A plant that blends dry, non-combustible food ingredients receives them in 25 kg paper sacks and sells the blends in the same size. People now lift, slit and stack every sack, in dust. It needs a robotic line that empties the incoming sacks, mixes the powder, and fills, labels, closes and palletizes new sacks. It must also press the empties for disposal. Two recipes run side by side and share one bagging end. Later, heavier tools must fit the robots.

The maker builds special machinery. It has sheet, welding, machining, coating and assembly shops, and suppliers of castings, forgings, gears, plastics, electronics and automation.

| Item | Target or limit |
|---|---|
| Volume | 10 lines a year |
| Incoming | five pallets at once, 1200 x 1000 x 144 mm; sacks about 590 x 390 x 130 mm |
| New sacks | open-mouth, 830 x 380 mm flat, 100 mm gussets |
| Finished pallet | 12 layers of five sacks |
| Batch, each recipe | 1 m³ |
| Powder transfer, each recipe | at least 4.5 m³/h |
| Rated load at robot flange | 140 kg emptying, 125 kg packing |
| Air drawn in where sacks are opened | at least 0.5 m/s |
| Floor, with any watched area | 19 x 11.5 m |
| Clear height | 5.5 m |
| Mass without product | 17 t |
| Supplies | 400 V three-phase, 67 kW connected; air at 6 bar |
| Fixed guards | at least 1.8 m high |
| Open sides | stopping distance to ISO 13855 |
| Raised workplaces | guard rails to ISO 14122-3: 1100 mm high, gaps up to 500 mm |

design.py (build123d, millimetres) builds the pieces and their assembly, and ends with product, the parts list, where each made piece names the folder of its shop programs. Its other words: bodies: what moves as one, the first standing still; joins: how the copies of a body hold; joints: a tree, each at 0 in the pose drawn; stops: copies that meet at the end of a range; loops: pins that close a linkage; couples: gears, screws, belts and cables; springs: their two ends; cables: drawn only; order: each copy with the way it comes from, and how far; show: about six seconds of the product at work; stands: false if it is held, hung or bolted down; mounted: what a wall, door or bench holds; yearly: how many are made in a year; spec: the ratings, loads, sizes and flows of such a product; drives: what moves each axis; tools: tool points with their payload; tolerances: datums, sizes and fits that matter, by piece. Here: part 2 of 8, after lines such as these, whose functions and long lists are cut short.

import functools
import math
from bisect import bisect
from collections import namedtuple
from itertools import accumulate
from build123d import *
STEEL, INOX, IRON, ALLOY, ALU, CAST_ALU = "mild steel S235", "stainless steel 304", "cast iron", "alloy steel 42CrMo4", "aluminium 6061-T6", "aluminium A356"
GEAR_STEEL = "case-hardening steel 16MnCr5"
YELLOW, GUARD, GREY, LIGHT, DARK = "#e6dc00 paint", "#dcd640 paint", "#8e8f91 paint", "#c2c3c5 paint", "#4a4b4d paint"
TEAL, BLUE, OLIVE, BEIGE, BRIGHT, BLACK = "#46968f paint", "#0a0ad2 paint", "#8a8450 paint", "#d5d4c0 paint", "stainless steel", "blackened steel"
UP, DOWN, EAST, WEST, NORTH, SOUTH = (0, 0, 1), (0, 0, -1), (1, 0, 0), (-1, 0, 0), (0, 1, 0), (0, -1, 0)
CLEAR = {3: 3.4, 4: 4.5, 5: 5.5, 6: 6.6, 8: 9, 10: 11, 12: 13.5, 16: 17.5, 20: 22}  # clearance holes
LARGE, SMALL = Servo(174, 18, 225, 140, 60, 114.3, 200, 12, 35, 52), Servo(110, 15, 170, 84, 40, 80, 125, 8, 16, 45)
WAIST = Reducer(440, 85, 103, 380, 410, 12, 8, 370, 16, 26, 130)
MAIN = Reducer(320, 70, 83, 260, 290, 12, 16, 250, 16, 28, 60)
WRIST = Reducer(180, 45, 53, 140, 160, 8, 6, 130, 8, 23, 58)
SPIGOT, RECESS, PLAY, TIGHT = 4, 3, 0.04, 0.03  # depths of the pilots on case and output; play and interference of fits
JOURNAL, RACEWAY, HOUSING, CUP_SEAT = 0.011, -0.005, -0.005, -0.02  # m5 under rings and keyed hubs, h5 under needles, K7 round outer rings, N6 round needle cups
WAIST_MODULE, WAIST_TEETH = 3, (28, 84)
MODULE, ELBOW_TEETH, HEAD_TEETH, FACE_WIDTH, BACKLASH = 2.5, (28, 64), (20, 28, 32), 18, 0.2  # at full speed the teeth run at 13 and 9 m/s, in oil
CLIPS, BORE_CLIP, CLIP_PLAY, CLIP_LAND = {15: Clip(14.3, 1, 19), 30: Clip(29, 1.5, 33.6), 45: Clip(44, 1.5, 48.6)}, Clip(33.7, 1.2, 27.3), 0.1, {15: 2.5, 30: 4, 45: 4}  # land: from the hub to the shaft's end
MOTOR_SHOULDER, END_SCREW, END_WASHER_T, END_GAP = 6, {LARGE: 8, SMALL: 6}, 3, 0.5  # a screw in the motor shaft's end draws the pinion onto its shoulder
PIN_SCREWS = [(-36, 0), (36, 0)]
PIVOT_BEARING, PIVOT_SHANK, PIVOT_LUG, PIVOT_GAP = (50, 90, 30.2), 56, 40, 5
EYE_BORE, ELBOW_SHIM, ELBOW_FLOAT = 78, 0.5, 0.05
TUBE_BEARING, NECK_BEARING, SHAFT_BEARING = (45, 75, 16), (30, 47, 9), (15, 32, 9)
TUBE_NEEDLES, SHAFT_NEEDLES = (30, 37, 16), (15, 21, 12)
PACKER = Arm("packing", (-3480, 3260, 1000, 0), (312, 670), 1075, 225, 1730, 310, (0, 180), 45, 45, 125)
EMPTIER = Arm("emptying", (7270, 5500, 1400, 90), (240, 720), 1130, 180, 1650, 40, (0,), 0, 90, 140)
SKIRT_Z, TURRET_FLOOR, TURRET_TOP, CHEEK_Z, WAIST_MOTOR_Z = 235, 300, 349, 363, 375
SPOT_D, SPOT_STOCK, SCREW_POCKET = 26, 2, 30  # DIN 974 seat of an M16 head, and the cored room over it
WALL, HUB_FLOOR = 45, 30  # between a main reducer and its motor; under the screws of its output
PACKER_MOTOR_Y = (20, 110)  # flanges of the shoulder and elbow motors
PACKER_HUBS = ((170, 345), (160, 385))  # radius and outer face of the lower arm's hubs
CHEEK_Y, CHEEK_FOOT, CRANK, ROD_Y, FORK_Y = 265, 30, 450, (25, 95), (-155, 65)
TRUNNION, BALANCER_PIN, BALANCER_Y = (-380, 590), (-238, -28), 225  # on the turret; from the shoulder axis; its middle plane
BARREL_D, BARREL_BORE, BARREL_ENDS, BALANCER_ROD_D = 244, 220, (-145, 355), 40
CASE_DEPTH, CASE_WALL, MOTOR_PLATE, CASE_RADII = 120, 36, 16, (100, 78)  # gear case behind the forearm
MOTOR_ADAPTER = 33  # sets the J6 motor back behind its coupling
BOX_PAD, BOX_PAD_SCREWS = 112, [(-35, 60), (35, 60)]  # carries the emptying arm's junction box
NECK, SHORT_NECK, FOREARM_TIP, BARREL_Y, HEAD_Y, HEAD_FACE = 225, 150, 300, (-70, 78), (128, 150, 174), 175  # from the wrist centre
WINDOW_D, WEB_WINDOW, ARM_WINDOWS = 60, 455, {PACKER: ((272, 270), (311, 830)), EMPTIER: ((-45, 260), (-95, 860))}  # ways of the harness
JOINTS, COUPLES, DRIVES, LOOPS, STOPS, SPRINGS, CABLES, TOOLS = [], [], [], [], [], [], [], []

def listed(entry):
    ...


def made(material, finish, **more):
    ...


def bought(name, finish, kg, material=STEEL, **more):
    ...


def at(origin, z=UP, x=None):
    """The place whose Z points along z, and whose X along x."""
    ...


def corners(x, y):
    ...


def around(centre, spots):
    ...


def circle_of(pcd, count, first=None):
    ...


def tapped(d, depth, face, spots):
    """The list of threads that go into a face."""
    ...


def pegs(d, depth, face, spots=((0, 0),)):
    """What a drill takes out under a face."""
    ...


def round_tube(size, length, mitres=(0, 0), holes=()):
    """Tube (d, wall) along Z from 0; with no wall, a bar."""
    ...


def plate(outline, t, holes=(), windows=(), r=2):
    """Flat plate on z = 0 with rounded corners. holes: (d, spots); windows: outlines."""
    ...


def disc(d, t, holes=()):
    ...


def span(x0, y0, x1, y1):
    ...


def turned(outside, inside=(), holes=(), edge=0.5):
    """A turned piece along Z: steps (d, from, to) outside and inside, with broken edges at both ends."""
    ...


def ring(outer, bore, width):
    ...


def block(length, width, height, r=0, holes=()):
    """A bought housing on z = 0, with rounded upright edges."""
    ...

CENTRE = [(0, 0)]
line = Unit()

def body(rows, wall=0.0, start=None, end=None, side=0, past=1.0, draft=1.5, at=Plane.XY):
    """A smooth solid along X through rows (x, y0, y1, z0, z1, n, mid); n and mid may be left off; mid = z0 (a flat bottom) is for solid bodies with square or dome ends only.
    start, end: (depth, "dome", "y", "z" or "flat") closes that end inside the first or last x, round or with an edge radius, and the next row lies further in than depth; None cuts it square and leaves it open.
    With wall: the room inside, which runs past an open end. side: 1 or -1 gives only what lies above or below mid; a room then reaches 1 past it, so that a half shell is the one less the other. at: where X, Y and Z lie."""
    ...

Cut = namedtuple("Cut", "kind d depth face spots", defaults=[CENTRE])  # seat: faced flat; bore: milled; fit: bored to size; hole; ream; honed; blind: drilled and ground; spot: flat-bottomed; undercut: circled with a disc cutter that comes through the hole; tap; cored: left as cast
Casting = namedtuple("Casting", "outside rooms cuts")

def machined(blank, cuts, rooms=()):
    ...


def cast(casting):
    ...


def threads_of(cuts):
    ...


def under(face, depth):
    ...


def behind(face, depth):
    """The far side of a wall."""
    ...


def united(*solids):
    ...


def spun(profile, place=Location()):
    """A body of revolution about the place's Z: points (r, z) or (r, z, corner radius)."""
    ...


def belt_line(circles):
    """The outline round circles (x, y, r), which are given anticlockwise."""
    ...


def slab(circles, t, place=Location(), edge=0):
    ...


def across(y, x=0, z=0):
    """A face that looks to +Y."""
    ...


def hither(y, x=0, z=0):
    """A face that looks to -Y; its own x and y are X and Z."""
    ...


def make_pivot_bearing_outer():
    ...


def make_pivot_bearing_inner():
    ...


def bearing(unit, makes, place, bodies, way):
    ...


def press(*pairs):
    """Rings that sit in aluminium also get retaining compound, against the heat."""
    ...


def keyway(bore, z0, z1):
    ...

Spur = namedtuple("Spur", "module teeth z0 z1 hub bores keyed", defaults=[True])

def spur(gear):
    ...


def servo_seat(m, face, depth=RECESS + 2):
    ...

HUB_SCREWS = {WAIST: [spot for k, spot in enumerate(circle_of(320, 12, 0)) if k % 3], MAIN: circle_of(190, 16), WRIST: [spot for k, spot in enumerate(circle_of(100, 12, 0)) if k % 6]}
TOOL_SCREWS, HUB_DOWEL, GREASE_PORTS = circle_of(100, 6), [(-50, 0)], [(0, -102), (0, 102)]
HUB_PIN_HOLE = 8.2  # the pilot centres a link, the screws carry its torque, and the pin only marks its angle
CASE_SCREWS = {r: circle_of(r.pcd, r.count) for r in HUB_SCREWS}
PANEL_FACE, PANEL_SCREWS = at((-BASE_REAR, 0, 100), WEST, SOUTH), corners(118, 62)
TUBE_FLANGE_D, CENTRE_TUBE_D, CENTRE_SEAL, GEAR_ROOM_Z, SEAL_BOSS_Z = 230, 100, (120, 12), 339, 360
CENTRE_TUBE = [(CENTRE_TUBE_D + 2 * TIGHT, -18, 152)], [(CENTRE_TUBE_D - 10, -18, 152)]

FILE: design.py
@made(STEEL, "steel")
def make_centre_tube():
    return turned(*CENTRE_TUBE)


@bought("shaft seal DIN 3760 AS 100x120x12", "black rubber", 0.06, "rubber NBR")
def make_centre_tube_seal():
    return ring(CENTRE_SEAL[0], CENTRE_TUBE_D, CENTRE_SEAL[1])


PANEL_T, SOCKET_AT, AIR_AT, BATTERY_AT, BOARD_AT = 4, (62, 10), (62, -36), (-52, 0), (-52, 0)
BOARD, BOARD_SCREWS, BOARD_LIFT, BATTERY_SCREWS = (80, 56, 1.6), corners(35, 23), 8, [(-52, -42), (-52, 42)]
BOARD_POSTS, BOARD_PLUGS = [(BOARD_AT[0] + x, y) for x, y in BOARD_SCREWS], [(-30, 10), (28, 10)]
SOCKET_HOLES = corners(25, 25)
SOCKET_SCREWS = [(SOCKET_AT[0] + x, SOCKET_AT[1] + y) for x, y in SOCKET_HOLES]


@made(STEEL, GREY, threads=tapped(4, PANEL_T, Pos(0, 0, PANEL_T), BATTERY_SCREWS + SOCKET_SCREWS))
def make_connector_panel():
    return plate(corners(134, 78), PANEL_T, [(CLEAR[6], PANEL_SCREWS), (51, [SOCKET_AT]), (14, [AIR_AT, BATTERY_AT]), (4, BATTERY_SCREWS + SOCKET_SCREWS), (7.2, BOARD_POSTS)], r=16)


@bought("keyed bulkhead connector for six servos, brakes and encoders, power contacts 1000 V 70 A", "aluminium", 0.35, ALU)
def make_arm_socket():
    return united(turned([(50, -20, 0), (56, 0, 45)]), block(60, 60, 5, 5, pegs(CLEAR[4], 5, Pos(0, 0, 5), SOCKET_HOLES)))


@bought("battery box with four D cells, 6 V", "black plastic", 0.7, "ABS")
def make_battery_box():
    return united(block(76, 72, 72, 8), block(30, 100, 5, 4, pegs(CLEAR[4], 5, Pos(0, 0, 5), [(0, y) for _, y in BATTERY_SCREWS])))


@bought("self-clinching standoff M4 x 8", "zinc steel", 0.003, threads=tapped(4, 10, Pos(0, 0, BOARD_LIFT), CENTRE))
def make_board_standoff():
    return turned([(7.2 + 2 * TIGHT, -PANEL_T, 0), (9, 0, BOARD_LIFT)], [(4, BOARD_LIFT - 10, BOARD_LIFT)], edge=0)


@made("FR4", "green plastic")
def make_encoder_backup_board():
    return plate(corners(BOARD[0] / 2, BOARD[1] / 2), BOARD[2], [(4.3, BOARD_SCREWS)], r=0)


WAIST_CENTRES = WAIST_MODULE * sum(WAIST_TEETH) / 2
WAIST_PINION = Spur(WAIST_MODULE, WAIST_TEETH[0], 36, 64, [(56, MOTOR_SHOULDER, 36)], [(LARGE.shaft, MOTOR_SHOULDER, LARGE.out + END_GAP), (46, LARGE.out + END_GAP, 64)])
WAIST_TURN = {PACKER: 0, EMPTIER: -45}  # of the J1 motor, from the arm's right
CABLE_HOLE, HUB_SCREW_Z = (0, -12), 336
WAIST_PORTS = [(-100, 0), (0, 100)]  # grease in and out
FLOOR_TIES = {arm: Cut("hole", 9, TURRET_TOP + 3 - TURRET_FLOOR, Pos(0, 0, TURRET_TOP + 3), [(-225, -50), (-110, 205), front, (200, -118)])
              for arm, front in ((PACKER, (110, 205)), (EMPTIER, (200, 118)))}  # for the harness ties


@made(GEAR_STEEL, "steel")
def make_waist_pinion():
    return spur(WAIST_PINION)


def waist_motor_face(arm):
    return Rot(0, 0, WAIST_TURN[arm]) * Pos(0, -WAIST_CENTRES, WAIST_MOTOR_Z)


def seated_holes(face, grip, spots):
    """Holes for M16, whose head seats are spot-faced backwards, in one holding with the joint face."""
    return [Cut("hole", CLEAR[16], grip + SPOT_STOCK, face, spots), Cut("undercut", SPOT_D, 2 * SPOT_STOCK, under(face, grip), spots)]


def waist_cuts(arm):
    turn, below, motor = Rot(0, 0, WAIST_TURN[arm]), at((0, 0, TURRET_FLOOR), DOWN), waist_motor_face(arm)
    ceiling = at((0, 0, GEAR_ROOM_Z), DOWN)
    return [Cut("seat", 620, 0, at((0, 0, SKIRT_Z), DOWN)), Cut("fit", WAIST.hub, RECESS, below), Cut("bore", 266, GEAR_ROOM_Z - TURRET_FLOOR, below), *seated_holes(turn * below, HUB_SCREW_Z - TURRET_FLOOR, HUB_SCREWS[WAIST]),
            Cut("fit", *CENTRE_SEAL, ceiling), Cut("bore", CENTRE_TUBE_D + 4, CENTRE_SEAL[1] + 2, ceiling), Cut("tap", 8, 13, turn * Pos(0, 0, TURRET_TOP), WAIST_PORTS),
            Cut("seat", 270, 0, motor), *servo_seat(LARGE, motor), Cut("cored", 98, WAIST_PINION.z1 + 3, motor),
            Cut("cored", SCREW_POCKET, WAIST_MOTOR_Z - HUB_SCREW_Z - SPOT_STOCK, turn * Pos(0, 0, WAIST_MOTOR_Z), HUB_SCREWS[WAIST]), FLOOR_TIES[arm]]


def turret_floor(arm, radius):
    """The disc on the waist reducer, with its skirt and the J1 motor's pad."""
    skirt = spun([(0, TURRET_FLOOR), (radius - 22, TURRET_FLOOR, 8), (radius - 14, SKIRT_Z), (radius, SKIRT_Z), (radius - 8, TURRET_TOP, 22), (0, TURRET_TOP)])
    boss = spun([(0, TURRET_TOP - 2), (74, TURRET_TOP - 2), (72, SEAL_BOSS_Z, 4), (0, SEAL_BOSS_Z)])
    return united(skirt, boss, slab([(x, y, 20) for x, y in corners(70, 70)], 42, under(waist_motor_face(arm), 42)))


def cable_hole():
    return pegs(WINDOW_D, 80, Pos(*CABLE_HOLE, SEAL_BOSS_Z + 10))[0]


def drive_cuts(face):
    """A wall with a large servo on this face and a main reducer on the other."""
    back = behind(face, WALL)
    return [Cut("seat", 250, 0, face), *servo_seat(LARGE, face), Cut("bore", 70, WALL, face), Cut("spot", 22, 5, face, CASE_SCREWS[MAIN]),
            Cut("hole", 6, WALL, face, GREASE_PORTS), Cut("tap", 8, 11, face, GREASE_PORTS),
            Cut("seat", 340, 0, back), Cut("fit", MAIN.spigot, SPIGOT, back), Cut("hole", CLEAR[MAIN.screw], WALL, back, CASE_SCREWS[MAIN])]


def drive_boss(face, radius):
    return spun([(0, 0), (116, 0), (119, -3), (radius, -3, 8), (radius, 3 - WALL), (160, 3 - WALL), (158, -WALL), (0, -WALL)], face)


def lug_cuts(face):
    return [Cut("seat", 130, 0, face), Cut("fit", PIVOT_SHANK, PIVOT_LUG, face), Cut("tap", 6, 16, face, PIN_SCREWS)]


def lug_boss(face):
    return spun([(0, 0), (44, 0), (46, -PIVOT_LUG / 2), (44, -PIVOT_LUG), (0, -PIVOT_LUG)], face)


def eye_cuts(face, shim=0):
    return [Cut("seat", 150, 0, face), Cut("fit", PIVOT_BEARING[1] + HOUSING, PIVOT_BEARING[2] + shim, face), Cut("bore", EYE_BORE, 33, face)]


SHOULDER_FACE = hither(PACKER_MOTOR_Y[0], *PACKER.shoulder)
TRUNNION_FACE = hither(PACKER_MOTOR_Y[0] + WALL - PIVOT_LUG, *TRUNNION)
EAR_SEAT, EAR_SCREWS = Pos(0, 0, TURRET_TOP + 3), [(60, 227), (-20, 234), (-166, 166), (-212, 100)]  # for the balancer's far ear
PIN_WINDOW, PIN_WINDOW_D = across(62, PACKER.shoulder[0] + BALANCER_PIN[0], PACKER.shoulder[1] + BALANCER_PIN[1]), 90  # press and driver reach the balancer's front pin through it
TURRET_CUTS = (waist_cuts(PACKER) + drive_cuts(SHOULDER_FACE) + lug_cuts(TRUNNION_FACE)
               + [Cut("seat", 400, 0, EAR_SEAT * Pos(*EAR_SCREWS[1])), Cut("tap", 16, 45, EAR_SEAT, EAR_SCREWS)])


def turret_casting():
    x, z = PACKER.shoulder
    web = slab([(-170, 385, 60), (190, 385, 60), (x, z, 185), (*TRUNNION, 72)], 32, hither(60), 6)
    buttress = slab([(150, 375, 50), (215, 375, 50), (x + 30, z - 60, 135), (x - 60, z - 60, 120)], 24, hither(-20), 6)
    collar = spun([(0, -30), (200, -30), (194, 70, 12), (0, 70)], SHOULDER_FACE)
    well = spun([(0, 0), (116, 0), (119, -3), (168, -3, 6), (174, 90), (0, 90)], SHOULDER_FACE)
    pad = slab([(*circle_of(470, 1, turn)[0], 24) for turn in range(55, 156, 20)], 12, under(EAR_SEAT, 12))
    windows = pegs(WINDOW_D, 40, across(62, 0, WEB_WINDOW)) + pegs(PIN_WINDOW_D, 120, under(PIN_WINDOW, -5))
    return Casting(united(turret_floor(PACKER, 290), pad, web, buttress, collar, drive_boss(SHOULDER_FACE, 192), lug_boss(TRUNNION_FACE)), [well, cable_hole(), *windows], TURRET_CUTS)


@made(IRON, YELLOW, threads=threads_of(TURRET_CUTS))
def make_packing_turret():
    return cast(turret_casting())


CHEEK_SCREWS, CHEEK_DOWELS = [(x, -35) for x in (-130, -65, -22, 22, 65, 130)], [(-98, -35), (98, -35)]
CHEEK_PLACES = [Pos(EMPTIER.shoulder[0], 0, CHEEK_Z) * Rot(0, 0, turn) * Pos(0, -CHEEK_Y) for turn in (0, 180)]
CHEEK_FACE = hither(0, 0, EMPTIER.shoulder[1] - CHEEK_Z)
# Three ribs rise on the inner side from the foot to a collar round the reducer
CHEEK_HALF, CHEEK_WEB, CHEEK_RIB, CHEEK_RIB_Y, CHEEK_DEPTH, CHEEK_FILLET, CHEEK_COLLAR = 141, (6, 39), 28, 95, 110, 14, (166, 186)
CHEEK_SOLE = [(x, y, 12) for x, y in span(-144, -48, 144, CHEEK_DEPTH - 12)]
AIR_UNIT, AIR_UNIT_SCREWS = Pos(10, -228, TURRET_TOP), [(-55, 0), (55, 0)]
TURNTABLE_CUTS = waist_cuts(EMPTIER) + [Cut("tap", 8, 16, AIR_UNIT, AIR_UNIT_SCREWS)] + [cut for place in CHEEK_PLACES for cut in (Cut("seat", 340, 0, place), Cut("tap", 16, 29, place, CHEEK_SCREWS), Cut("ream", 16, 21, place, CHEEK_DOWELS))]
CHEEK_TIES = Cut("hole", 9, 40, hither(2), around((0, 108), corners(62, 32)))
CHEEK_CUTS = [CHEEK_TIES, Cut("seat", 340, 0, Rot(180, 0, 0)), *seated_holes(Rot(0, 180, 0), CHEEK_FOOT, CHEEK_SCREWS), Cut("ream", 16, CHEEK_FOOT + SPOT_STOCK + 2, Rot(0, 180, 0), CHEEK_DOWELS), *drive_cuts(CHEEK_FACE)]


def turntable_casting():
    apron = slab([(120, -295, 40), (360, -295, 40), (360, 295, 40), (120, 295, 40)], 42, Pos(0, 0, TURRET_TOP - 45), 8)
    pads = [slab([(x, y, r + 2) for x, y, r in CHEEK_SOLE], 25, under(place, 25)) for place in CHEEK_PLACES]
    with BuildPart() as guard:  # the wall round the harness
        with BuildSketch(Plane.XZ.rotated((0, 0, 85))):
            Polygon((258, 340), (276, 340), (272, 480), (260, 480), align=None)
        revolve(axis=Axis.Z, revolution_arc=105)
    return Casting(united(turret_floor(EMPTIER, 305), apron, *pads, guard.part), [cable_hole()], TURNTABLE_CUTS)


@made(IRON, YELLOW, threads=threads_of(TURNTABLE_CUTS))
def make_emptying_turntable():
    return cast(turntable_casting())


def cheek_casting():
    z, (back, front), (inner, outer), top = CHEEK_FACE.position.Z, CHEEK_WEB, CHEEK_COLLAR, CHEEK_FOOT + SPOT_STOCK
    side = [(CHEEK_HALF, back), (CHEEK_HALF, CHEEK_RIB_Y), (CHEEK_HALF - CHEEK_RIB, CHEEK_RIB_Y), (CHEEK_HALF - CHEEK_RIB, front), (CHEEK_RIB / 2, front), (CHEEK_RIB / 2, CHEEK_RIB_Y)]
    with BuildPart() as stem:
        with BuildSketch(Plane.XY.offset(top)) as ribs:
            add(Face(Wire.make_polygon(side + [(-x, y) for x, y in side[::-1]])))
            fillet(ribs.vertices().group_by(Axis.Y)[1], CHEEK_FILLET + 2)
            fillet(ribs.vertices().group_by(Axis.Y)[0] + ribs.vertices().group_by(Axis.Y)[-1], 6)
        extrude(amount=z - 105 - top, dir=UP)
        add(slab(CHEEK_SOLE, top))
        fillet(stem.faces().filter_by(Plane.XY).sort_by(Axis.Z)[1].inner_wires()[0].edges(), CHEEK_FILLET)
    collar = spun([(0, -20), (outer, -20, 5), (outer - 2, -CHEEK_DEPTH, 5), (0, -CHEEK_DEPTH)], CHEEK_FACE)
    well = spun([(0, -WALL), (158, -WALL), (160, 3 - WALL), (inner, 3 - WALL, 5), (inner + 2, -CHEEK_DEPTH - 1), (0, -CHEEK_DEPTH - 1)], CHEEK_FACE)
    return Casting(united(stem.part, collar, drive_boss(CHEEK_FACE, 180)), [well], CHEEK_CUTS)


@made(IRON, YELLOW, threads=threads_of(CHEEK_CUTS))
def make_shoulder_cheek():
    return cast(cheek_casting())


# ---------------------------------------------------------------- lower arms, crank and rod: the origin is on the shoulder axis, the rod's on the axis of the crank's pin
UPRIGHT = Plane((0, 0, 0), x_dir=UP, z_dir=NORTH)
HUB_GAP = WALL + MAIN.face - RECESS  # from a motor's flange to the link that it drives
HUB_COVER_SCREWS = circle_of(275, 4)
PACKING_ARM_ROWS = [(60, -138, 138, 178, 335, 4, 290), (250, -135, 140, 182, 350, 4, 290), (550, -112, 122, 218, 372, 4, 290), (850, -105, 105, 246, 378, 4, 290), (1020, -120, 120, 250, 376, 4, 290)]
EMPTYING_ARM_ROWS = [(50, -125, 130, -130, 40, 5, -45), (210, -128, 150, -136, 58, 5, -45), (400, -118, 158, -194, 94, 5, -45), (700, -104, 122, -190, 103, 5, -45), (960, -88, 94, -189, 100, 5, -45), (1100, -62, 62, -188, 98, 5, -45)]
# The core stays above the hub's floor until it is past the screws
EMPTYING_CORE_ROWS = [(50, -125, 130, -114, 40, 5, -45), (125, -127, 139, -114, 45, 5, -45), *EMPTYING_ARM_ROWS[1:-1], (1010, -78, 82, -160, 70, 4, -45)]
ROD_ROWS = [(30, -40, 40, 34, 86, 3, 60), (200, -72, 28, 32, 88, 3, 60), (565, -98, 14, 31, 89, 3, 60), (930, -90, 14, 32, 88, 3, 60), (1100, -44, 38, 34, 86, 3, 60)]


def hub_cuts(face):
    """A link's hub on a main reducer's output."""
    return [Cut("fit", MAIN.hub, RECESS, face), *seated_holes(face, RECESS + HUB_FLOOR, HUB_SCREWS[MAIN])]


def fixture_holes(face):
    """The link is screwed down by them on the mill."""
    return Cut("hole", 9, RECESS + HUB_FLOOR + 8, face, circle_of(64, 4))


def hub_relief(face):
    return spun([(0, 1), (72, 1), (66, -12, 4), (0, -12)], face)


def hub(face, radius, depth, widest):
    return spun([(0, 0), (radius - 0.04 * widest, 0, 14), (radius, -widest), (radius - 0.04 * (depth - widest), -depth, 6), (0, -depth)], face)


def hub_cup(face, depth):
    floor = RECESS + HUB_FLOOR + SPOT_STOCK
    return spun([(0, -floor), (118, -floor, 6), (124, -depth - 1), (0, -depth - 1)], face)


def arm_windows(arm):
    return pegs(WINDOW_D, 160, at((0, 0, 0), EAST), ARM_WINDOWS[arm])


def hose_pad(face):
    return spun([(0, 0), (15, 0), (20, -25), (0, -25)], face)


def cover_cuts(face):
    return [Cut("seat", 350, 0, face), Cut("tap", 6, 19, face, HUB_COVER_SCREWS)]


PACKING_HUBS = [(hither(y + HUB_GAP, 0, z), radius, outer - y - HUB_GAP) for y, z, (radius, outer) in zip(PACKER_MOTOR_Y, (0, PACKER.lower), PACKER_HUBS)]
BALANCER_LUG = hither(BALANCER_Y - 20 - PIVOT_GAP - PIVOT_LUG, *BALANCER_PIN)
PACKING_FIXTURE = [fixture_holes(face) for face, _, _ in PACKING_HUBS]
PACKING_ARM_CUTS = [cut for face, _, depth in PACKING_HUBS for cut in cover_cuts(behind(face, depth)) + hub_cuts(face)] + lug_cuts(BALANCER_LUG) + PACKING_FIXTURE


def packing_arm_casting():
    hubs = [hub(face, radius, depth, PACKING_ARM_ROWS[0][6] - face.position.Y) for face, radius, depth in PACKING_HUBS]
    lug = slab([(0, 0, 56), (150, 18, 76)], 32, under(BALANCER_LUG, 36), 6)
    outside = united(body(PACKING_ARM_ROWS, at=UPRIGHT), *hubs, lug, lug_boss(BALANCER_LUG))
    rooms = [body([(*row[:3], max(row[3], 190 + row[0] / 15), *row[4:]) for row in PACKING_ARM_ROWS], 15, at=UPRIGHT)] + [room for face, _, depth in PACKING_HUBS for room in (hub_cup(face, depth), hub_relief(face))]
    return Casting(outside, rooms + arm_windows(PACKER), PACKING_ARM_CUTS)


@made(IRON, YELLOW, threads=threads_of(PACKING_ARM_CUTS))
def make_packing_lower_arm():
    return cast(packing_arm_casting())


EMPTYING_HUB, EMPTYING_HUB_DEPTH = hither(HUB_GAP - CHEEK_Y), 205
FORK_FACES = [hither(FORK_Y[0] - PIVOT_LUG, 0, EMPTIER.lower), across(FORK_Y[1] + PIVOT_LUG, 0, EMPTIER.lower)]
EMPTYING_FIXTURE, ARM_HOSE_PAD = [fixture_holes(EMPTYING_HUB)], hither(-196, 0, 930)
EMPTYING_ARM_CUTS = EMPTYING_FIXTURE + [Cut("tap", 8, 12, ARM_HOSE_PAD)] + cover_cuts(behind(EMPTYING_HUB, EMPTYING_HUB_DEPTH)) + hub_cuts(EMPTYING_HUB) + lug_cuts(FORK_FACES[0]) + lug_cuts(FORK_FACES[1])


def emptying_arm_casting():
    gap = FORK_Y[1] - FORK_Y[0]
    crown = spun([(0, 0), (44, 0), (47, -3), (74, -3, 10), (77, -gap / 2 - PIVOT_LUG), (74, 3 - gap - 2 * PIVOT_LUG, 10), (47, 3 - gap - 2 * PIVOT_LUG), (44, -gap - 2 * PIVOT_LUG), (0, -gap - 2 * PIVOT_LUG)], FORK_FACES[0])
    outside = united(body(EMPTYING_ARM_ROWS, at=UPRIGHT), hub(EMPTYING_HUB, 162, EMPTYING_HUB_DEPTH, 95), crown, hose_pad(ARM_HOSE_PAD))
    fork = slab([(-140, -260, 20), (140, -90, 20), (140, 90, 20), (-140, 90, 20)], gap, hither(FORK_Y[1], 0, EMPTIER.lower), 12)
    slot = slab([(-170, -440, 15), (-65, -385, 15), (20, -120, 15), (-170, -120, 15)], 56, hither(28, 0, EMPTIER.lower), 8)  # the elbow's lever dips into it
    return Casting(outside, [body(EMPTYING_CORE_ROWS, 14, at=UPRIGHT), fork, slot, hub_cup(EMPTYING_HUB, EMPTYING_HUB_DEPTH), hub_relief(EMPTYING_HUB), *arm_windows(EMPTIER)], EMPTYING_ARM_CUTS)


@made(IRON, YELLOW, threads=threads_of(EMPTYING_ARM_CUTS))
def make_emptying_lower_arm():
    return cast(emptying_arm_casting())


@made(STEEL, YELLOW)
def make_hub_cover():
    return disc(296, 3, [(CLEAR[6], HUB_COVER_SCREWS)])


CRANK_FACE, CRANK_LUG = across(CHEEK_Y - HUB_GAP), across(CHEEK_Y - HUB_GAP, -CRANK)
CRANK_FIXTURE = [fixture_holes(CRANK_FACE)]
CRANK_CUTS = CRANK_FIXTURE + hub_cuts(CRANK_FACE) + lug_cuts(CRANK_LUG) + [Cut("cored", SCREW_POCKET, PIVOT_LUG - RECESS - HUB_FLOOR - SPOT_STOCK, behind(CRANK_FACE, PIVOT_LUG), HUB_SCREWS[MAIN])]


def crank_casting():
    web = slab([(-CRANK, 0, 58), (0, 0, 142)], 32, under(CRANK_FACE, 36), 8)
    return Casting(united(web, hub(CRANK_FACE, 155, PIVOT_LUG, PIVOT_LUG / 2), lug_boss(CRANK_LUG)), [hub_relief(CRANK_FACE)], CRANK_CUTS)


@made(IRON, YELLOW)
def make_crank():
    return cast(crank_casting())


ROD_TIES = Cut("hole", 9, ROD_Y[1] - ROD_Y[0], hither(ROD_Y[0]), [(-22, 200), (-42, 565), (-38, 930)])
ROD_CUTS = eye_cuts(across(ROD_Y[1])) + eye_cuts(hither(ROD_Y[0], 0, EMPTIER.lower)) + [ROD_TIES]


def rod_casting():
    width = ROD_Y[1] - ROD_Y[0]
    eyes = [spun([(0, 0), (64, 0, 5), (66, -width / 2), (64, -width, 5), (0, -width)], across(ROD_Y[1], 0, z)) for z in (0, EMPTIER.lower)]
    return Casting(united(body(ROD_ROWS, at=UPRIGHT), *eyes), [], ROD_CUTS)


@made(IRON, YELLOW)
def make_parallel_rod():
    return cast(rod_casting())


PIN_CUTS = [Cut("hole", CLEAR[6], 6, Pos(0, 0, 6), PIN_SCREWS), Cut("tap", 12, 24, Pos(0, 0, 6))]  # the thread takes a puller
PIVOT_PIN = [(86, 0, 6), (PIVOT_SHANK + TIGHT, -PIVOT_LUG - PIVOT_GAP, 0), (PIVOT_BEARING[0] + JOURNAL, -PIVOT_LUG - PIVOT_GAP - PIVOT_BEARING[2], -PIVOT_LUG - PIVOT_GAP)], []


@made(ALLOY, BLACK)
def make_pivot_pin():
    return machined(turned(*PIVOT_PIN), PIN_CUTS)


def pivot_bearing(unit, lug_face, eye, pin_body):
    """Presses a bearing into the eye that lies behind a lug; gives its inner ring."""
    makes = (make_pivot_bearing_outer, make_pivot_bearing_inner)
    outer, inner = bearing(unit.moved(under(lug_face, PIVOT_LUG + PIVOT_GAP + PIVOT_BEARING[2])), makes, Location(), (unit.body, pin_body), UP)
    press((outer, eye))
    return inner


def pivot_pin(unit, lug_face, lug, inner, way=UP):
    """It goes in chilled in liquid nitrogen, so that no force passes the bearing's balls."""
    unit.moved(lug_face).put(make_pivot_pin, on=[lug, inner], way=way, how="press", travel=80)
    unit.screws(6, 20, under(lug_face, -6), PIN_SCREWS)


# ---------------------------------------------------------------- spring balancer: Z runs from the trunnion to the pin
BALANCER_RUN = Vector(PACKER.shoulder[0] + BALANCER_PIN[0] - TRUNNION[0], 0, PACKER.shoulder[1] + BALANCER_PIN[1] - TRUNNION[1])
BARREL_EYE = hither(TRUNNION_FACE.position.Y + PIVOT_LUG + PIVOT_GAP - BALANCER_Y)
EAR_FACE = across(2 * BALANCER_Y - TRUNNION_FACE.position.Y, *TRUNNION)
BARREL_EYES = BARREL_EYE, across(-BARREL_EYE.position.Y)
BARREL_REAR, BARREL_SCREWS = at((0, 0, BARREL_ENDS[0]), DOWN), circle_of(BARREL_BORE + 17, 6)
BARREL_CUTS = [Cut("tap", 8, 16, BARREL_REAR, BARREL_SCREWS), Cut("honed", 44, 40, Pos(0, 0, BARREL_ENDS[1] + 10)), *(cut for face in BARREL_EYES for cut in eye_cuts(face))]
SPRING_ENDS, EYE_FLAT = (BARREL_ENDS[0] + 25, BARREL_ENDS[1] - 30), 66
PISTON_T, PISTON_WEB = 18, (2, 18)  # the screw's head is sunk, which leaves the length to the springs
PISTON = [(BARREL_BORE - 8, -PISTON_T, 0), (126, 0, 26)], [(33, -PISTON_T, PISTON_WEB[0]), (CLEAR[20], *PISTON_WEB), (BALANCER_ROD_D + 0.2, PISTON_WEB[1], 26)]
BALANCER_ROD_L = BALANCER_RUN.length - EYE_FLAT - SPRING_ENDS[0] - PISTON_WEB[1]
EYE_OUTLINE, EYE_CUTS = [(0, 0, 62), (-24, 8 - EYE_FLAT, 8), (24, 8 - EYE_FLAT, 8)], [Cut("fit", PIVOT_BEARING[1] + HOUSING, PIVOT_BEARING[2], Pos(0, 0, 40)), Cut("bore", EYE_BORE, 40, Pos(0, 0, 40))]


def barrel_casting():
    (z0, z1), r = BARREL_ENDS, BARREL_D / 2
    shell = spun([(0, z0), (r + 5, z0), (r + 5, z0 + 30), (r, z0 + 45), (r, z1, 25), (42, z1), (38, z1 + 10), (0, z1 + 10)])
    bosses = [spun([(0, 0), (64, 0), (70, -90), (0, -90)], face) for face in BARREL_EYES]
    return Casting(united(shell, *bosses), [spun([(0, z0 - 1), (BARREL_BORE / 2, z0 - 1), (BARREL_BORE / 2, SPRING_ENDS[1], 5), (0, SPRING_ENDS[1])])], BARREL_CUTS)


@made(IRON, YELLOW, threads=threads_of(BARREL_CUTS))
def make_balancer_barrel():
    return cast(barrel_casting())


@made(STEEL, YELLOW, threads=tapped(12, 8, Pos(0, 0, 8), CENTRE))
def make_balancer_cap():
    """The vent is tapped for a jacking screw, which holds the rod out against the springs while its eye is pinned."""
    return disc(BARREL_D + 10, 8, [(CLEAR[8], BARREL_SCREWS), (12, CENTRE)])


@bought("ribbed blanking plug 90", "#e6dc00 plastic", 0.03, "LDPE")
def make_window_plug():
    return turned([(PIN_WINDOW_D, 0, 14)], [(PIN_WINDOW_D - 6, 3, 14)])


@bought("wrapped plain bush 40x44x40", "bronze", 0.08, "phosphor bronze")
def make_balancer_bush():
    return ring(44 + 2 * TIGHT, BALANCER_ROD_D + 0.1, 40)


# The nested springs give 41 N/mm: 7.3 kN upright, and 16.4 kN and 3.9 kNm at the full stroke of 223, 41 short of solid.
# A sack's cycle of 201 takes the wire from 355 to 750 MPa, curvature included: a range under 400.
@bought("right-hand compression spring, shot-peened, wire 19, 204 outside, 8 active coils, ground ends, free length 625", BLACK, 12.3, "spring steel")
def make_outer_balancer_spring():
    return ring(204, 166, SPRING_ENDS[1] - SPRING_ENDS[0])


@bought("left-hand compression spring, shot-peened, wire 15, 160 outside, 10.5 active coils, ground ends, free length 625", BLACK, 7.6, "spring steel")
def make_inner_balancer_spring():
    return ring(160, 130, SPRING_ENDS[1] - SPRING_ENDS[0])

EAR_T, EAR_ROOT, EAR_BOSS = 20, (-330, -40), ([(88, -PIVOT_LUG, 0)], [(PIVOT_SHANK, -PIVOT_LUG, 0)])
EAR_BOSS_CUTS = lug_cuts(Location())[2:]


@made("structural steel S355", YELLOW)
def make_trunnion_foot():
    far = EAR_FACE.position.Y
    outline = [(85, 200), (85, 260), (EAR_ROOT[1] + 10, far), (EAR_ROOT[0] - 10, far), (-255, 76), (-190, 76), (-135, 150), (-45, 200)]
    return plate(outline, EAR_T, [(CLEAR[16], EAR_SCREWS)], r=10)


@made("structural steel S355", YELLOW)
def make_trunnion_ear():
    (x, z), root = TRUNNION, EAR_SEAT.position.Z + EAR_T
    outline = [(EAR_ROOT[0], root), (EAR_ROOT[1], root), (EAR_ROOT[1], root + 30), (x + 35, z + 62), (x - 35, z + 62), (x - 70, z)]
    return plate(outline, EAR_T, [(EAR_BOSS[0][0][0] + 0.4, [TRUNNION])], r=10)


@made("structural steel S355", YELLOW, threads=threads_of(EAR_BOSS_CUTS))
def make_trunnion_boss():
    return machined(turned(*EAR_BOSS), EAR_BOSS_CUTS)


@made(STEEL, BLACK)
def make_balancer_piston():
    return turned(*PISTON)


ROD_END_CUTS = [Cut("tap", 20, 60, Rot(180, 0, 0))]


@made("structural steel S355", "steel", threads=threads_of(ROD_END_CUTS))
def make_balancer_rod():
    return machined(round_tube((BALANCER_ROD_D, 0), BALANCER_ROD_L), ROD_END_CUTS)


@made("structural steel S355", YELLOW)
def make_balancer_eye():
    return machined(slab(EYE_OUTLINE, 40), EYE_CUTS)


def balancer(turret, turret_copy, lower, arm_copy):
    place = at((TRUNNION[0], BALANCER_Y, TRUNNION[1]), BALANCER_RUN, Vector(NORTH).cross(BALANCER_RUN))
    ear = turret.aside()
    upright = ear.put(make_trunnion_ear, hither(EAR_FACE.position.Y - (PIVOT_LUG - EAR_T) / 2), ear.put(make_trunnion_foot, EAR_SEAT))
    boss = ear.put(make_trunnion_boss, EAR_FACE, upright, NORTH)
    turret.take(ear)
    turret.screws(16, 55, under(EAR_SEAT, -EAR_T), EAR_SCREWS)
    unit = turret.aside(place, "balancer barrel")
    barrel = unit.put(make_balancer_barrel)
    unit.put(make_balancer_bush, Pos(0, 0, SPRING_ENDS[1]), barrel, how="press")
    rear = [pivot_bearing(unit, place.inverse() * face, barrel, turret.body) for face in (TRUNNION_FACE, EAR_FACE)]
    rod = unit.aside(body="balancer rod")
    eye = rod.put(make_balancer_eye, hither(20, 0, BALANCER_RUN.length), rod.put(make_balancer_rod, Pos(0, 0, SPRING_ENDS[0] + PISTON_WEB[1])))
    front = pivot_bearing(rod, hither(-20 - PIVOT_GAP - PIVOT_LUG, 0, BALANCER_RUN.length), eye, lower.body)
    unit.take(rod, UP, 500)
    springs = [unit.put(make, Pos(0, 0, SPRING_ENDS[0]), way=DOWN, travel=500) for make in (make_outer_balancer_spring, make_inner_balancer_spring)]
    inside = unit.moved(Pos(0, 0, SPRING_ENDS[0]), rod.body)
    inside.put(make_balancer_piston, way=DOWN)
    inside.screws(20, 70, behind(Location(), -PISTON_WEB[0]), CENTRE)  # a press holds the piston down on the springs meanwhile
    unit.put(make_balancer_cap, BARREL_REAR, way=DOWN)
    unit.screws(8, 20, under(BARREL_REAR, -8), BARREL_SCREWS)
    turret.take(unit)
    pivot_pin(turret, TRUNNION_FACE, turret_copy, rear[0])
    pivot_pin(turret, EAR_FACE, boss, rear[1])
    pivot_pin(lower, BALANCER_LUG, arm_copy, front, [(0, 0, 80), (0, 400, 0)])
    turret.put(make_window_plug, under(PIN_WINDOW, 34), turret_copy, SOUTH, "press", 100)
    unit.hinge("balancer swing", turret.body, unit.body, axis=NORTH, range=[-22, 22])
    JOINTS.append({"name": "balancer stroke", "type": "slide", "on": unit.body, "moves": rod.body, "at": unit.point((0, 0, BARREL_ENDS[1])), "axis": unit.way(UP), "range": [-1, 225]})
    LOOPS.append({"between": [rod.body, lower.body], "at": unit.point((0, 0, BALANCER_RUN.length)), "axis": unit.way(NORTH)})
    SPRINGS.extend({"copy": spring, "from": [unit.body, unit.point((0, 0, SPRING_ENDS[1]))], "to": [rod.body, unit.point((0, 0, SPRING_ENDS[0]))]} for spring in springs)


# ---------------------------------------------------------------- elbow cases: the origin is on the elbow axis
ELBOW_CENTRES = MODULE * sum(ELBOW_TEETH) / 2
ROOT_SCREWS, TIP_SCREWS, FOREARM_FLANGE, FOREARM_PILOT = circle_of(176, 12), circle_of(195, 8), 18, 130
CASE_SHOULDERS = [(60, 60, 40), (-60, 60, 40)]  # the emptying arm's gear case and root flange are square above
BEAM_PILOT, BEAM_DOWELS = 70, ([(-78, 78)], [(58, 25)])  # its forearm's pilots, and the dowels at root and tip
ROOT_WASHER, ROOT_THREAD = (20, 10.5, 2), 23  # 20 of thread bears 74 kN; each screw is set to 32 kN, and a hard stop asks 21


def gear_face(arm):
    """The gear case's front: Z runs along the forearm, X to its left."""
    return at((arm.root, 0, arm.offset), EAST)


def side_motors(arm):
    return [circle_of(2 * ELBOW_CENTRES, 1, turn)[0] for turn in arm.motors]


def case_outline(arm):
    middle, (first, *second) = (0, 0, CASE_RADII[0]), [(x, y, CASE_RADII[1]) for x, y in side_motors(arm)]
    return [first, middle, *second, middle] if arm is PACKER else [first, *CASE_SHOULDERS, middle]


MOTOR_PLATE_SCREWS = {PACKER: [(-185, 0), (185, 0), (0, -92), (0, 92), *corners(133, 68)], EMPTIER: [(185, 0), (133, -68), (-24, -89), (-92, 0), (-83, 83), (30, 92), (142, 65)]}
MOTOR_PLATE_DOWELS = {PACKER: [(57, 83), (-57, -83)], EMPTIER: [(57, -83), (-30, 92)]}
OIL_PORTS = [(0, 72), (0, -72)]  # filler and drain


def from_behind(spots):
    return [(x, -y) for x, y in spots]


def case_cuts(arm):
    front, rear = gear_face(arm), behind(gear_face(arm), CASE_DEPTH)
    if arm is PACKER:
        bores = [Cut("fit", TUBE_BEARING[1] + HOUSING, TUBE_BEARING[2] + SPIGOT, front), Cut("bore", 66, CASE_WALL, front)]
    else:
        bores = [Cut("bore", 33, CASE_WALL, front), Cut("fit", TUBE_NEEDLES[1] + CUP_SEAT, TUBE_NEEDLES[2] + SPIGOT + 1, front), Cut("ream", 8, 10, front, BEAM_DOWELS[0])]
    return [Cut("seat", 450, 0, front), *bores, Cut("tap", 10, ROOT_THREAD, front, ROOT_SCREWS),
            Cut("blind", TUBE_NEEDLES[1] + CUP_SEAT, TUBE_NEEDLES[2] + 2, behind(front, CASE_WALL), from_behind(side_motors(arm))),
            Cut("fit", FOREARM_PILOT if arm is PACKER else BEAM_PILOT, SPIGOT, front), Cut("seat", 450, 0, rear),
            Cut("tap", 6, 17, rear, from_behind(MOTOR_PLATE_SCREWS[arm])), Cut("ream", 8, 10, rear, from_behind(MOTOR_PLATE_DOWELS[arm]))]


def gear_case(arm):
    """The case's body, and the room of its gears."""
    rear = under(gear_face(arm), CASE_DEPTH)
    return slab(case_outline(arm), CASE_DEPTH, rear), slab([(x, y, r - 15) for x, y, r in case_outline(arm)], CASE_DEPTH - CASE_WALL + 1, under(rear, 1))


ELBOW_FACE = hither(PACKER_MOTOR_Y[1])
PACKING_ELBOW_CUTS = case_cuts(PACKER) + drive_cuts(ELBOW_FACE)
LEVER_LUG, BOX_PAD_FACE = hither(ROD_Y[0] - PIVOT_GAP - PIVOT_LUG, -CRANK), gear_face(EMPTIER) * across(BOX_PAD)
LEVER_T = 48
LEVER_TIES = Cut("hole", 9, LEVER_T, hither(-LEVER_T / 2, -CRANK), [(150, -20), (240, 20), (330, -20)])
EMPTYING_ELBOW_CUTS = case_cuts(EMPTIER) + eye_cuts(hither(FORK_Y[0] + PIVOT_GAP)) + eye_cuts(across(FORK_Y[1] - PIVOT_GAP), shim=ELBOW_SHIM + ELBOW_FLOAT) + lug_cuts(LEVER_LUG) + [Cut("tap", 8, 15, BOX_PAD_FACE, BOX_PAD_SCREWS), LEVER_TIES]


ELBOW_ARM = [(112, -128, 14), (292, 72, 14), (292, 160, 14), (208, 160, 14), (106, 116, 14)]  # from the drive boss to the gear case
ELBOW_ARM_Y, ELBOW_RIM_R, CRADLE = (50, 195), 170, [(115, 0, 100), (-70, -18, 82), (0, -45, 106), (108, -45, 102)]  # the cradle doubles the gear case's floor and near end
ELBOW_HOLLOW, CRADLE_HOLLOW, ELBOW_WALL = [(199, 0, 9), (264, 76, 12), (264, 100, 12), (192, 80, 12)], [(-42, -114, 10), (130, -116, 14), (176, -84, 12)], 32  # cored
ELBOW_PRINT = (226, 80)  # the core's print


def packing_elbow_casting():
    case, room = gear_case(PACKER)
    y0, y1 = ELBOW_ARM_Y
    plate_room = slab([(x, y, 4) for x, y in corners(ELBOW_CENTRES + CASE_RADII[0], CASE_RADII[0])], 122, under(gear_face(PACKER), CASE_DEPTH + 120))
    wells = [spun([(0, 0), (ELBOW_RIM_R, 0, 6), (ELBOW_RIM_R + 3, 80), (0, 80)], face) for face in (under(ELBOW_FACE, 3), behind(ELBOW_FACE, WALL - 3))]
    link = machined(slab(ELBOW_ARM, y1 - y0, hither(y1), 8), [], [plate_room, *wells])
    cradle = slab(CRADLE, CASE_DEPTH - 4, under(gear_face(PACKER), CASE_DEPTH - 2), 6)
    hollows = [slab(ELBOW_HOLLOW, y1 - y0 - 2 * ELBOW_WALL, hither(y1 - ELBOW_WALL), 8), slab(CRADLE_HOLLOW, CASE_DEPTH - 2 * ELBOW_WALL, under(gear_face(PACKER), CASE_DEPTH - ELBOW_WALL), 8),
               *pegs(44, 2 * ELBOW_WALL + 2, across(y1 + ELBOW_WALL, *ELBOW_PRINT))]
    return Casting(united(case, cradle, link, drive_boss(ELBOW_FACE, 162)), [room, *hollows], PACKING_ELBOW_CUTS)


@made(CAST_ALU, YELLOW, threads=threads_of(PACKING_ELBOW_CUTS))
def make_packing_elbow_case():
    return cast(packing_elbow_casting())


SADDLE, SADDLE_Y = [(-10, 0, 46), (22, 130, 12), (-62, 130, 12)], (-62, 57)  # the saddle joins boss, lever and gear case


def emptying_elbow_casting():
    case, room = gear_case(EMPTIER)
    width = FORK_Y[1] - FORK_Y[0] - 2 * PIVOT_GAP
    boss = spun([(0, 0), (62, 0), (66, -width / 2), (62, -width), (0, -width)], hither(FORK_Y[0] + PIVOT_GAP))
    eye = slab([(0, 0, 84), (160, -4, 74)], 36, under(LEVER_LUG, 38), 6)
    lever = slab([(150 - CRANK, -4, 78), (-8, -10, 86)], LEVER_T, hither(LEVER_T / 2), 6)
    saddle = slab(SADDLE, SADDLE_Y[1] - SADDLE_Y[0], hither(SADDLE_Y[1]), 8)
    pad = slab([(x, y, 12) for x, y in around((0, BOX_PAD_SCREWS[0][1]), corners(BOX_PAD_SCREWS[1][0], 14))], 16, under(BOX_PAD_FACE, 16))
    cores = pegs(70, width, hither(FORK_Y[0] + PIVOT_GAP))
    return Casting(united(case, boss, eye, lever, saddle, pad, lug_boss(LEVER_LUG)), [room, *cores], EMPTYING_ELBOW_CUTS)


@made(CAST_ALU, YELLOW, threads=threads_of(EMPTYING_ELBOW_CUTS))
def make_emptying_elbow_case():
    return cast(emptying_elbow_casting())


def motor_plate_cuts(arm):
    top = Pos(0, 0, MOTOR_PLATE)
    holes = [Cut(kind, d, MOTOR_PLATE, top, spots) for kind, d, spots in (("hole", CLEAR[6], MOTOR_PLATE_SCREWS[arm]), ("ream", 8, MOTOR_PLATE_DOWELS[arm]), ("tap", 8, OIL_PORTS))]
    return [cut for spot in CENTRE + side_motors(arm) for cut in servo_seat(SMALL, top * Pos(*spot), MOTOR_PLATE)] + holes


@made(ALU, YELLOW, threads=threads_of(motor_plate_cuts(PACKER)))
def make_packing_motor_plate():
    return machined(slab(case_outline(PACKER), MOTOR_PLATE), motor_plate_cuts(PACKER))


@made(ALU, GREY, threads=threads_of(motor_plate_cuts(EMPTIER)))
def make_emptying_motor_plate():
    return machined(slab(case_outline(EMPTIER), MOTOR_PLATE), motor_plate_cuts(EMPTIER))


ADAPTER = [(SMALL.pilot - PLAY, -12, 0), (150, 0, MOTOR_ADAPTER)], [(44, -12, MOTOR_ADAPTER - RECESS - 2), (SMALL.pilot, MOTOR_ADAPTER - RECESS - 2, MOTOR_ADAPTER)]
ADAPTER_OUTLINE = [(x, y, 11) for x, y in corners(SMALL.flange / 2 - 11, SMALL.flange / 2 - 11)]
ADAPTER_CUTS = [Cut("hole", CLEAR[SMALL.screw], MOTOR_ADAPTER, Pos(0, 0, MOTOR_ADAPTER), circle_of(SMALL.pcd, 4))]


@made(ALU, DARK)
def make_motor_adapter():
    with BuildPart() as adapter:
        add(turned(*ADAPTER))
        extrude(belt_line(ADAPTER_OUTLINE), MOTOR_ADAPTER, both=True, mode=Mode.INTERSECT)
    return machined(adapter.part, ADAPTER_CUTS)


@listed({"bought": "ISO7089 M10"})
def make_root_washer():
    return ring(*ROOT_WASHER)  # 300 HV


# ---------------------------------------------------------------- forearms, shafts and elbow gears: Z runs from the gear case's front
# The emptying arm's forearm is a flat-sided box that does not roll. Rows: place along it, half width, underside, top.
BEAM_BACK, BEAM_WALL, BEAM_EDGE, BEAM_LUG, BEAM_LUGS = 60, 13, 12, 92, (300, 1030)
FOREARM_ROWS = [(0, 48, -70, 70), (260, 48, -68, BEAM_BACK), (1130, 48, -58, BEAM_BACK), (1190, 47, -57, 108), (1360, 45, -56, 118), (1460, 44, -56, 112)]
WRIST_FLANGE, WRIST_SCREWS = (68, -70, 120), [(x, y) for x in (-58, 58) for y in range(-56, 107, 54)]  # half width, underside, top
STRIP, STRIP_AT, STRIP_SCREWS = (70, 660, 4), across(BEAM_BACK, 0, sum(BEAM_LUGS) / 2), [(0, y) for y in range(-312, 313, 208)]
STRIP_WINDOWS, BEAM_BUFFER = [around((0, y), corners(14, 50)) for y in (-208, 0, 208)], across(118, 0, 1225)  # the core's prints; the shaft's steady hangs in the middle one


def forearm_length(arm):
    return arm.reach - arm.root - (FOREARM_TIP if arm is PACKER else SHORT_NECK)


def hose_pads(arm):
    return [across(84, 0, z) for z in (260, forearm_length(arm) - 170)] if arm is PACKER else [across(BEAM_LUG, 0, z) for z in BEAM_LUGS]


def forearm_cuts(arm):
    ends = (Rot(180, 0, 0), 10, ROOT_SCREWS), (Pos(0, 0, forearm_length(arm)), 8, TIP_SCREWS)
    return ([cut for face, d, spots in ends for cut in (Cut("seat", 240, 0, face), Cut("fit", FOREARM_PILOT, SPIGOT, face), Cut("hole", CLEAR[d], FOREARM_FLANGE, face, spots))]
            + [Cut("tap", 8, 12, pad) for pad in hose_pads(arm)])


def forearm_casting(arm):
    end, t = forearm_length(arm), FOREARM_FLANGE
    outside = spun([(0, 0), (99, 0), (99, t), (74, t, 4), (78, 200, 200), (68, end - 160, 200), (72, end - 70, 60), (86, end - t, 4), (112, end - t), (112, end), (0, end)])
    return Casting(united(outside, *map(hose_pad, hose_pads(arm))), [spun([(0, -1), (60, -1), (63, 200), (56, end - 160), (60, end + 1), (0, end + 1)])], forearm_cuts(arm))


def piloted(casting):
    """Each pilot runs into the bore in the cone of its counterbore."""
    return machined(cast(casting), [], [Solid.make_cone(cut.d / 2 - 0.2, cut.d / 2 - 10.2, 6, Plane(behind(cut.face, SPIGOT))) for cut in casting.cuts if cut.kind == "fit"])


@made(CAST_ALU, YELLOW, threads=threads_of(forearm_cuts(PACKER)))
def make_packing_forearm():
    return piloted(forearm_casting(PACKER))


def box_loft(rows, wall=0):
    """Flat faces with round edges along Z; with a wall, the room inside."""
    with BuildPart() as part:
        for z, half, low, high in rows:
            with BuildSketch(Plane.XY.offset(z)):
                with Locations((0, (low + high) / 2)):
                    RectangleRounded(2 * (half - wall), high - low - 2 * wall, BEAM_EDGE - wall / 2)
        loft(ruled=True)
    return part.part


BEAM_ENDS = Rot(180, 0, 0), Pos(0, 0, forearm_length(EMPTIER))
BOX_FOREARM_CUTS = ([cut for face, d, screws, dowel in zip(BEAM_ENDS, (10, 8), (ROOT_SCREWS, WRIST_SCREWS), (from_behind(BEAM_DOWELS[0]), [(-x, y) for x, y in BEAM_DOWELS[1]]))
                     for cut in (Cut("seat", 240, 0, face), Cut("fit", BEAM_PILOT, SPIGOT, face), Cut("hole", CLEAR[d], FOREARM_FLANGE, face, screws), Cut("ream", 8, FOREARM_FLANGE + 2, face, dowel))]
                    + [Cut("tap", 8, 12, pad) for pad in hose_pads(EMPTIER)] + [Cut("tap", 6, BEAM_WALL + 3, STRIP_AT, STRIP_SCREWS)])


def box_forearm_casting():
    end, t = forearm_length(EMPTIER), FOREARM_FLANGE
    root = slab([(x, y, r - 1) for x, y, r in case_outline(EMPTIER)[1:]], t)
    tip = box_loft([(z, *WRIST_FLANGE) for z in (end - t, end)])
    inset = lambda by: [(min(max(z, by), end - by), *row) for z, *row in FOREARM_ROWS]
    lugs = [spun([(0, 0), (22, 0, 4), (30, BEAM_BACK - BEAM_LUG - 2), (0, BEAM_BACK - BEAM_LUG - 2)], pad) for pad in hose_pads(EMPTIER)]
    boss = spun([(0, 0), (28, 0), (31, -12), (0, -12)], BEAM_BUFFER)
    windows = [slab([(x, y, 11) for x, y in window], BEAM_WALL + 4, under(STRIP_AT, BEAM_WALL + 2)) for window in STRIP_WINDOWS]
    rooms = [box_loft(inset(t), BEAM_WALL), *pegs(BEAM_PILOT - 10, end + 2, Pos(0, 0, end + 1)), *windows]
    return Casting(united(box_loft(inset(t / 2)), root, tip, *lugs, boss), rooms, BOX_FOREARM_CUTS)


@made(CAST_ALU, YELLOW, threads=threads_of(BOX_FOREARM_CUTS))
def make_emptying_forearm():
    return piloted(box_forearm_casting())


@made(STEEL, GREY)
def make_forearm_strip():
    return plate(corners(STRIP[0] / 2, STRIP[1] / 2), STRIP[2], [(CLEAR[6], STRIP_SCREWS)], r=10)


STEADY_T = 15


@made(STEEL, GREY)
def make_shaft_steady():
    return plate(span(-23, -23, 23, BEAM_BACK), STEADY_T, [(OUTER_BORE, CENTRE)], r=3)


TUBE_SEAL = (60, 7)
SEAL_Z = 1
PILOT_RING = [(FOREARM_PILOT - PLAY, -SPIGOT, SPIGOT), (76, SPIGOT, SEAL_Z + TUBE_SEAL[1])], [(TUBE_SEAL[0], -SPIGOT, SEAL_Z + TUBE_SEAL[1])]  # centres the forearm, keeps the bearing in and carries the seal
COLLAR_T, COLLAR_SINK = FOREARM_TIP - NECK - WRIST.face, 6.5
COLLAR_SEAL_Z = COLLAR_T - TUBE_SEAL[1] - 1  # with the pilot ring's seal, this one keeps the forearm dry
COLLAR = [(FOREARM_PILOT - PLAY, 0.5 - SPIGOT, 0), (224, 0, COLLAR_T + RECESS)], [(118, 0.5 - SPIGOT, COLLAR_SINK), (52, COLLAR_SINK, COLLAR_SEAL_Z), (TUBE_SEAL[0], COLLAR_SEAL_Z, COLLAR_T), (WRIST.hub, COLLAR_T, COLLAR_T + RECESS)]
COLLAR_CUTS = [Cut("hole", CLEAR[8], COLLAR_T - COLLAR_SINK, Pos(0, 0, COLLAR_T), HUB_SCREWS[WRIST]), Cut("ream", HUB_PIN_HOLE, 10, Pos(0, 0, COLLAR_T) * Rot(0, 0, 180), HUB_DOWEL), Cut("tap", 8, 16, Rot(180, 0, 0), TIP_SCREWS)]


@made(STEEL, BLACK)
def make_pilot_ring():
    return turned(*PILOT_RING)


@bought("shaft seal DIN 3760 A 45x60x7", "black rubber", 0.015, "rubber NBR")
def make_tube_seal():
    return ring(TUBE_SEAL[0], TUBE_BEARING[0], TUBE_SEAL[1])


SHAFT_SEAL = (42, 7)
SEAL_RING = [(BEAM_PILOT - PLAY, 0.2 - SPIGOT, SPIGOT - 0.2)], [(SHAFT_SEAL[0], 0.2 - SPIGOT, SPIGOT - 0.2)]


@made(STEEL, BLACK)
def make_seal_ring():
    """It centres the emptying forearm on its gear case."""
    return turned(*SEAL_RING)


@bought("shaft seal DIN 3760 A 30x42x7", "black rubber", 0.01, "rubber NBR")
def make_middle_shaft_seal():
    return ring(SHAFT_SEAL[0], NECK_BEARING[0], SHAFT_SEAL[1])


@made(STEEL, YELLOW, threads=threads_of(COLLAR_CUTS))
def make_wrist_collar():
    return machined(turned(*COLLAR), COLLAR_CUTS)


MOTOR_Z = -CASE_DEPTH - MOTOR_PLATE
TUBE_BEARING_Z = -SPIGOT - TUBE_BEARING[2]
ROLL_Z = -CASE_WALL - 2 - FACE_WIDTH
PITCH_Z = ROLL_Z - CLIP_LAND[45] - 2 - CLIPS[30].t - FACE_WIDTH
MIDDLE_Z = PITCH_Z - CLIPS[30].t - SHAFT_NEEDLES[2]  # the middle shaft's needle cup lies behind its key
COUPLING_Z = MOTOR_Z - MOTOR_ADAPTER + SMALL.out + END_GAP
PINION_END = TUBE_NEEDLES[2] + 1 - CASE_WALL - MOTOR_Z


def elbow_wheel(bore, hub=0):
    return Spur(MODULE, ELBOW_TEETH[1], 0, FACE_WIDTH, [(62, FACE_WIDTH, FACE_WIDTH + hub - 2), (56, FACE_WIDTH + hub - 2, FACE_WIDTH + hub)] * bool(hub), [(bore, 0, FACE_WIDTH + hub)])


def elbow_pinion(z):
    """Its teeth lie between the motor's shaft and a journal that runs in the case's front wall."""
    z0, z1, grip = z - MOTOR_Z, z - MOTOR_Z + FACE_WIDTH, SMALL.out + END_GAP
    return Spur(MODULE, ELBOW_TEETH[0], z0, z1, [(40, MOTOR_SHOULDER, z0), (TUBE_NEEDLES[0] + RACEWAY, z1, PINION_END)], [(SMALL.shaft, MOTOR_SHOULDER, grip), (22, grip, PINION_END)])


ROLL_WHEEL, PITCH_WHEEL = elbow_wheel(TUBE_BEARING[0], TUBE_BEARING_Z - ROLL_Z - FACE_WIDTH), elbow_wheel(NECK_BEARING[0])
ROLL_PINION, PITCH_PINION = elbow_pinion(ROLL_Z), elbow_pinion(PITCH_Z)
HEAD_PINION, HEAD_GEAR = [Spur(MODULE, teeth, 0, FACE_WIDTH, [], [(SHAFT_BEARING[0], 0, FACE_WIDTH)]) for teeth in HEAD_TEETH[::2]]
IDLER_SEAT = (FACE_WIDTH + SHAFT_BEARING[2]) / 2
HEAD_IDLER = Spur(MODULE, HEAD_TEETH[1], 0, FACE_WIDTH, [], [(SHAFT_BEARING[1] + HOUSING, 0, IDLER_SEAT), (28, IDLER_SEAT, FACE_WIDTH)], False)
# The inner shaft is located on both ends of the middle one, with 0.1 of float; its motor's keyed shaft slides in the coupling as the forearm warms.
THRUST_BEARING, THRUST_WASHER_T = (28, 15.1, 2), 2.75
THRUST_STACK = THRUST_BEARING[2] + 2 * THRUST_WASHER_T
COUPLING_L = MIDDLE_Z - THRUST_STACK - 0.1 - COUPLING_Z
COUPLING = [(34, -20, COUPLING_L)], [(SMALL.shaft + 0.05, -20, 0), (SHAFT_BEARING[0], 0, COUPLING_L)]


@made(GEAR_STEEL, "steel")
def make_roll_wheel():
    return spur(ROLL_WHEEL)


@made(GEAR_STEEL, "steel")
def make_pitch_wheel():
    return spur(PITCH_WHEEL)


@made(GEAR_STEEL, "steel")
def make_roll_pinion():
    return spur(ROLL_PINION)


@made(GEAR_STEEL, "steel")
def make_pitch_pinion():
    return spur(PITCH_PINION)


@made(GEAR_STEEL, "steel")
def make_head_pinion():
    return spur(HEAD_PINION)


@made(GEAR_STEEL, "steel")
def make_head_idler():
    return spur(HEAD_IDLER)


@made(GEAR_STEEL, "steel")
def make_head_gear():
    return spur(HEAD_GEAR)


@made(ALLOY, "steel")
def make_shaft_coupling():
    return turned(*COUPLING, keyway(SMALL.shaft, *COUPLING[0][0][1:]))


@bought("needle thrust bearing AXK1528 with two hardened raceway washers LS1528, 15x28x7.5", "steel", 0.022, "bearing steel 100Cr6")
def make_thrust_bearing():
    (d, bore, _), t = THRUST_BEARING, THRUST_WASHER_T
    return turned([(d, 0, t), (d - 1, t, THRUST_STACK - t), (d, THRUST_STACK - t, THRUST_STACK)], [(bore, 0, THRUST_STACK)], edge=0)


Shaft = namedtuple("Shaft", "d bore start length keys clips seats steps steadies")  # seats: for the needle cups; steadies: where each bush begins


# Steady bushes divide the long spans, so that the inner shaft whirls at 11000 rpm and the middle one at 7400; they run at 3500 and 1500.
# Each goes in dry on a centring mandrel with a depth stop, and is then glued through a hole in the tube.
MIDDLE_BORE, OUTER_BORE = 18, 33  # they leave 2.9 under the key seats, which lie beside the needle cups
INNER_STEADY, OUTER_STEADY = [([(d - 0.25, 0, 20)], [(bore + 0.3, 0, 20)]) for bore, d in ((SHAFT_NEEDLES[0], MIDDLE_BORE), (TUBE_NEEDLES[0], OUTER_BORE))]


@made("phosphor bronze", "bronze")
def make_inner_steady_bush():
    return turned(*INNER_STEADY)


@made("sintered bronze", "bronze")
def make_outer_steady_bush():
    """Turned from oil-impregnated bar: no gear oil reaches it in the emptying forearm"""
    return turned(*OUTER_STEADY)


def shaft_between(d, bore, ends, journals, keys, clips, cups=(), bushes=0):
    """A shaft from places along the forearm. Its journals run from each end to the places named."""
    z0, length = ends[0], ends[1] - ends[0]
    rear, front = (z - z0 for z in journals)
    return Shaft(d, bore, z0, length, [(d, z - z0) for z in keys], [(d, z - z0, side) for z, side in clips], [(size[1] + CUP_SEAT, z - z0, z - z0 + size[2]) for size, z in cups],
                 [(d + JOURNAL, 0, rear), (d + RACEWAY, rear, front), (d + JOURNAL, front, length)], [k * length // (bushes + 1) for k in range(bushes, 0, -1)])
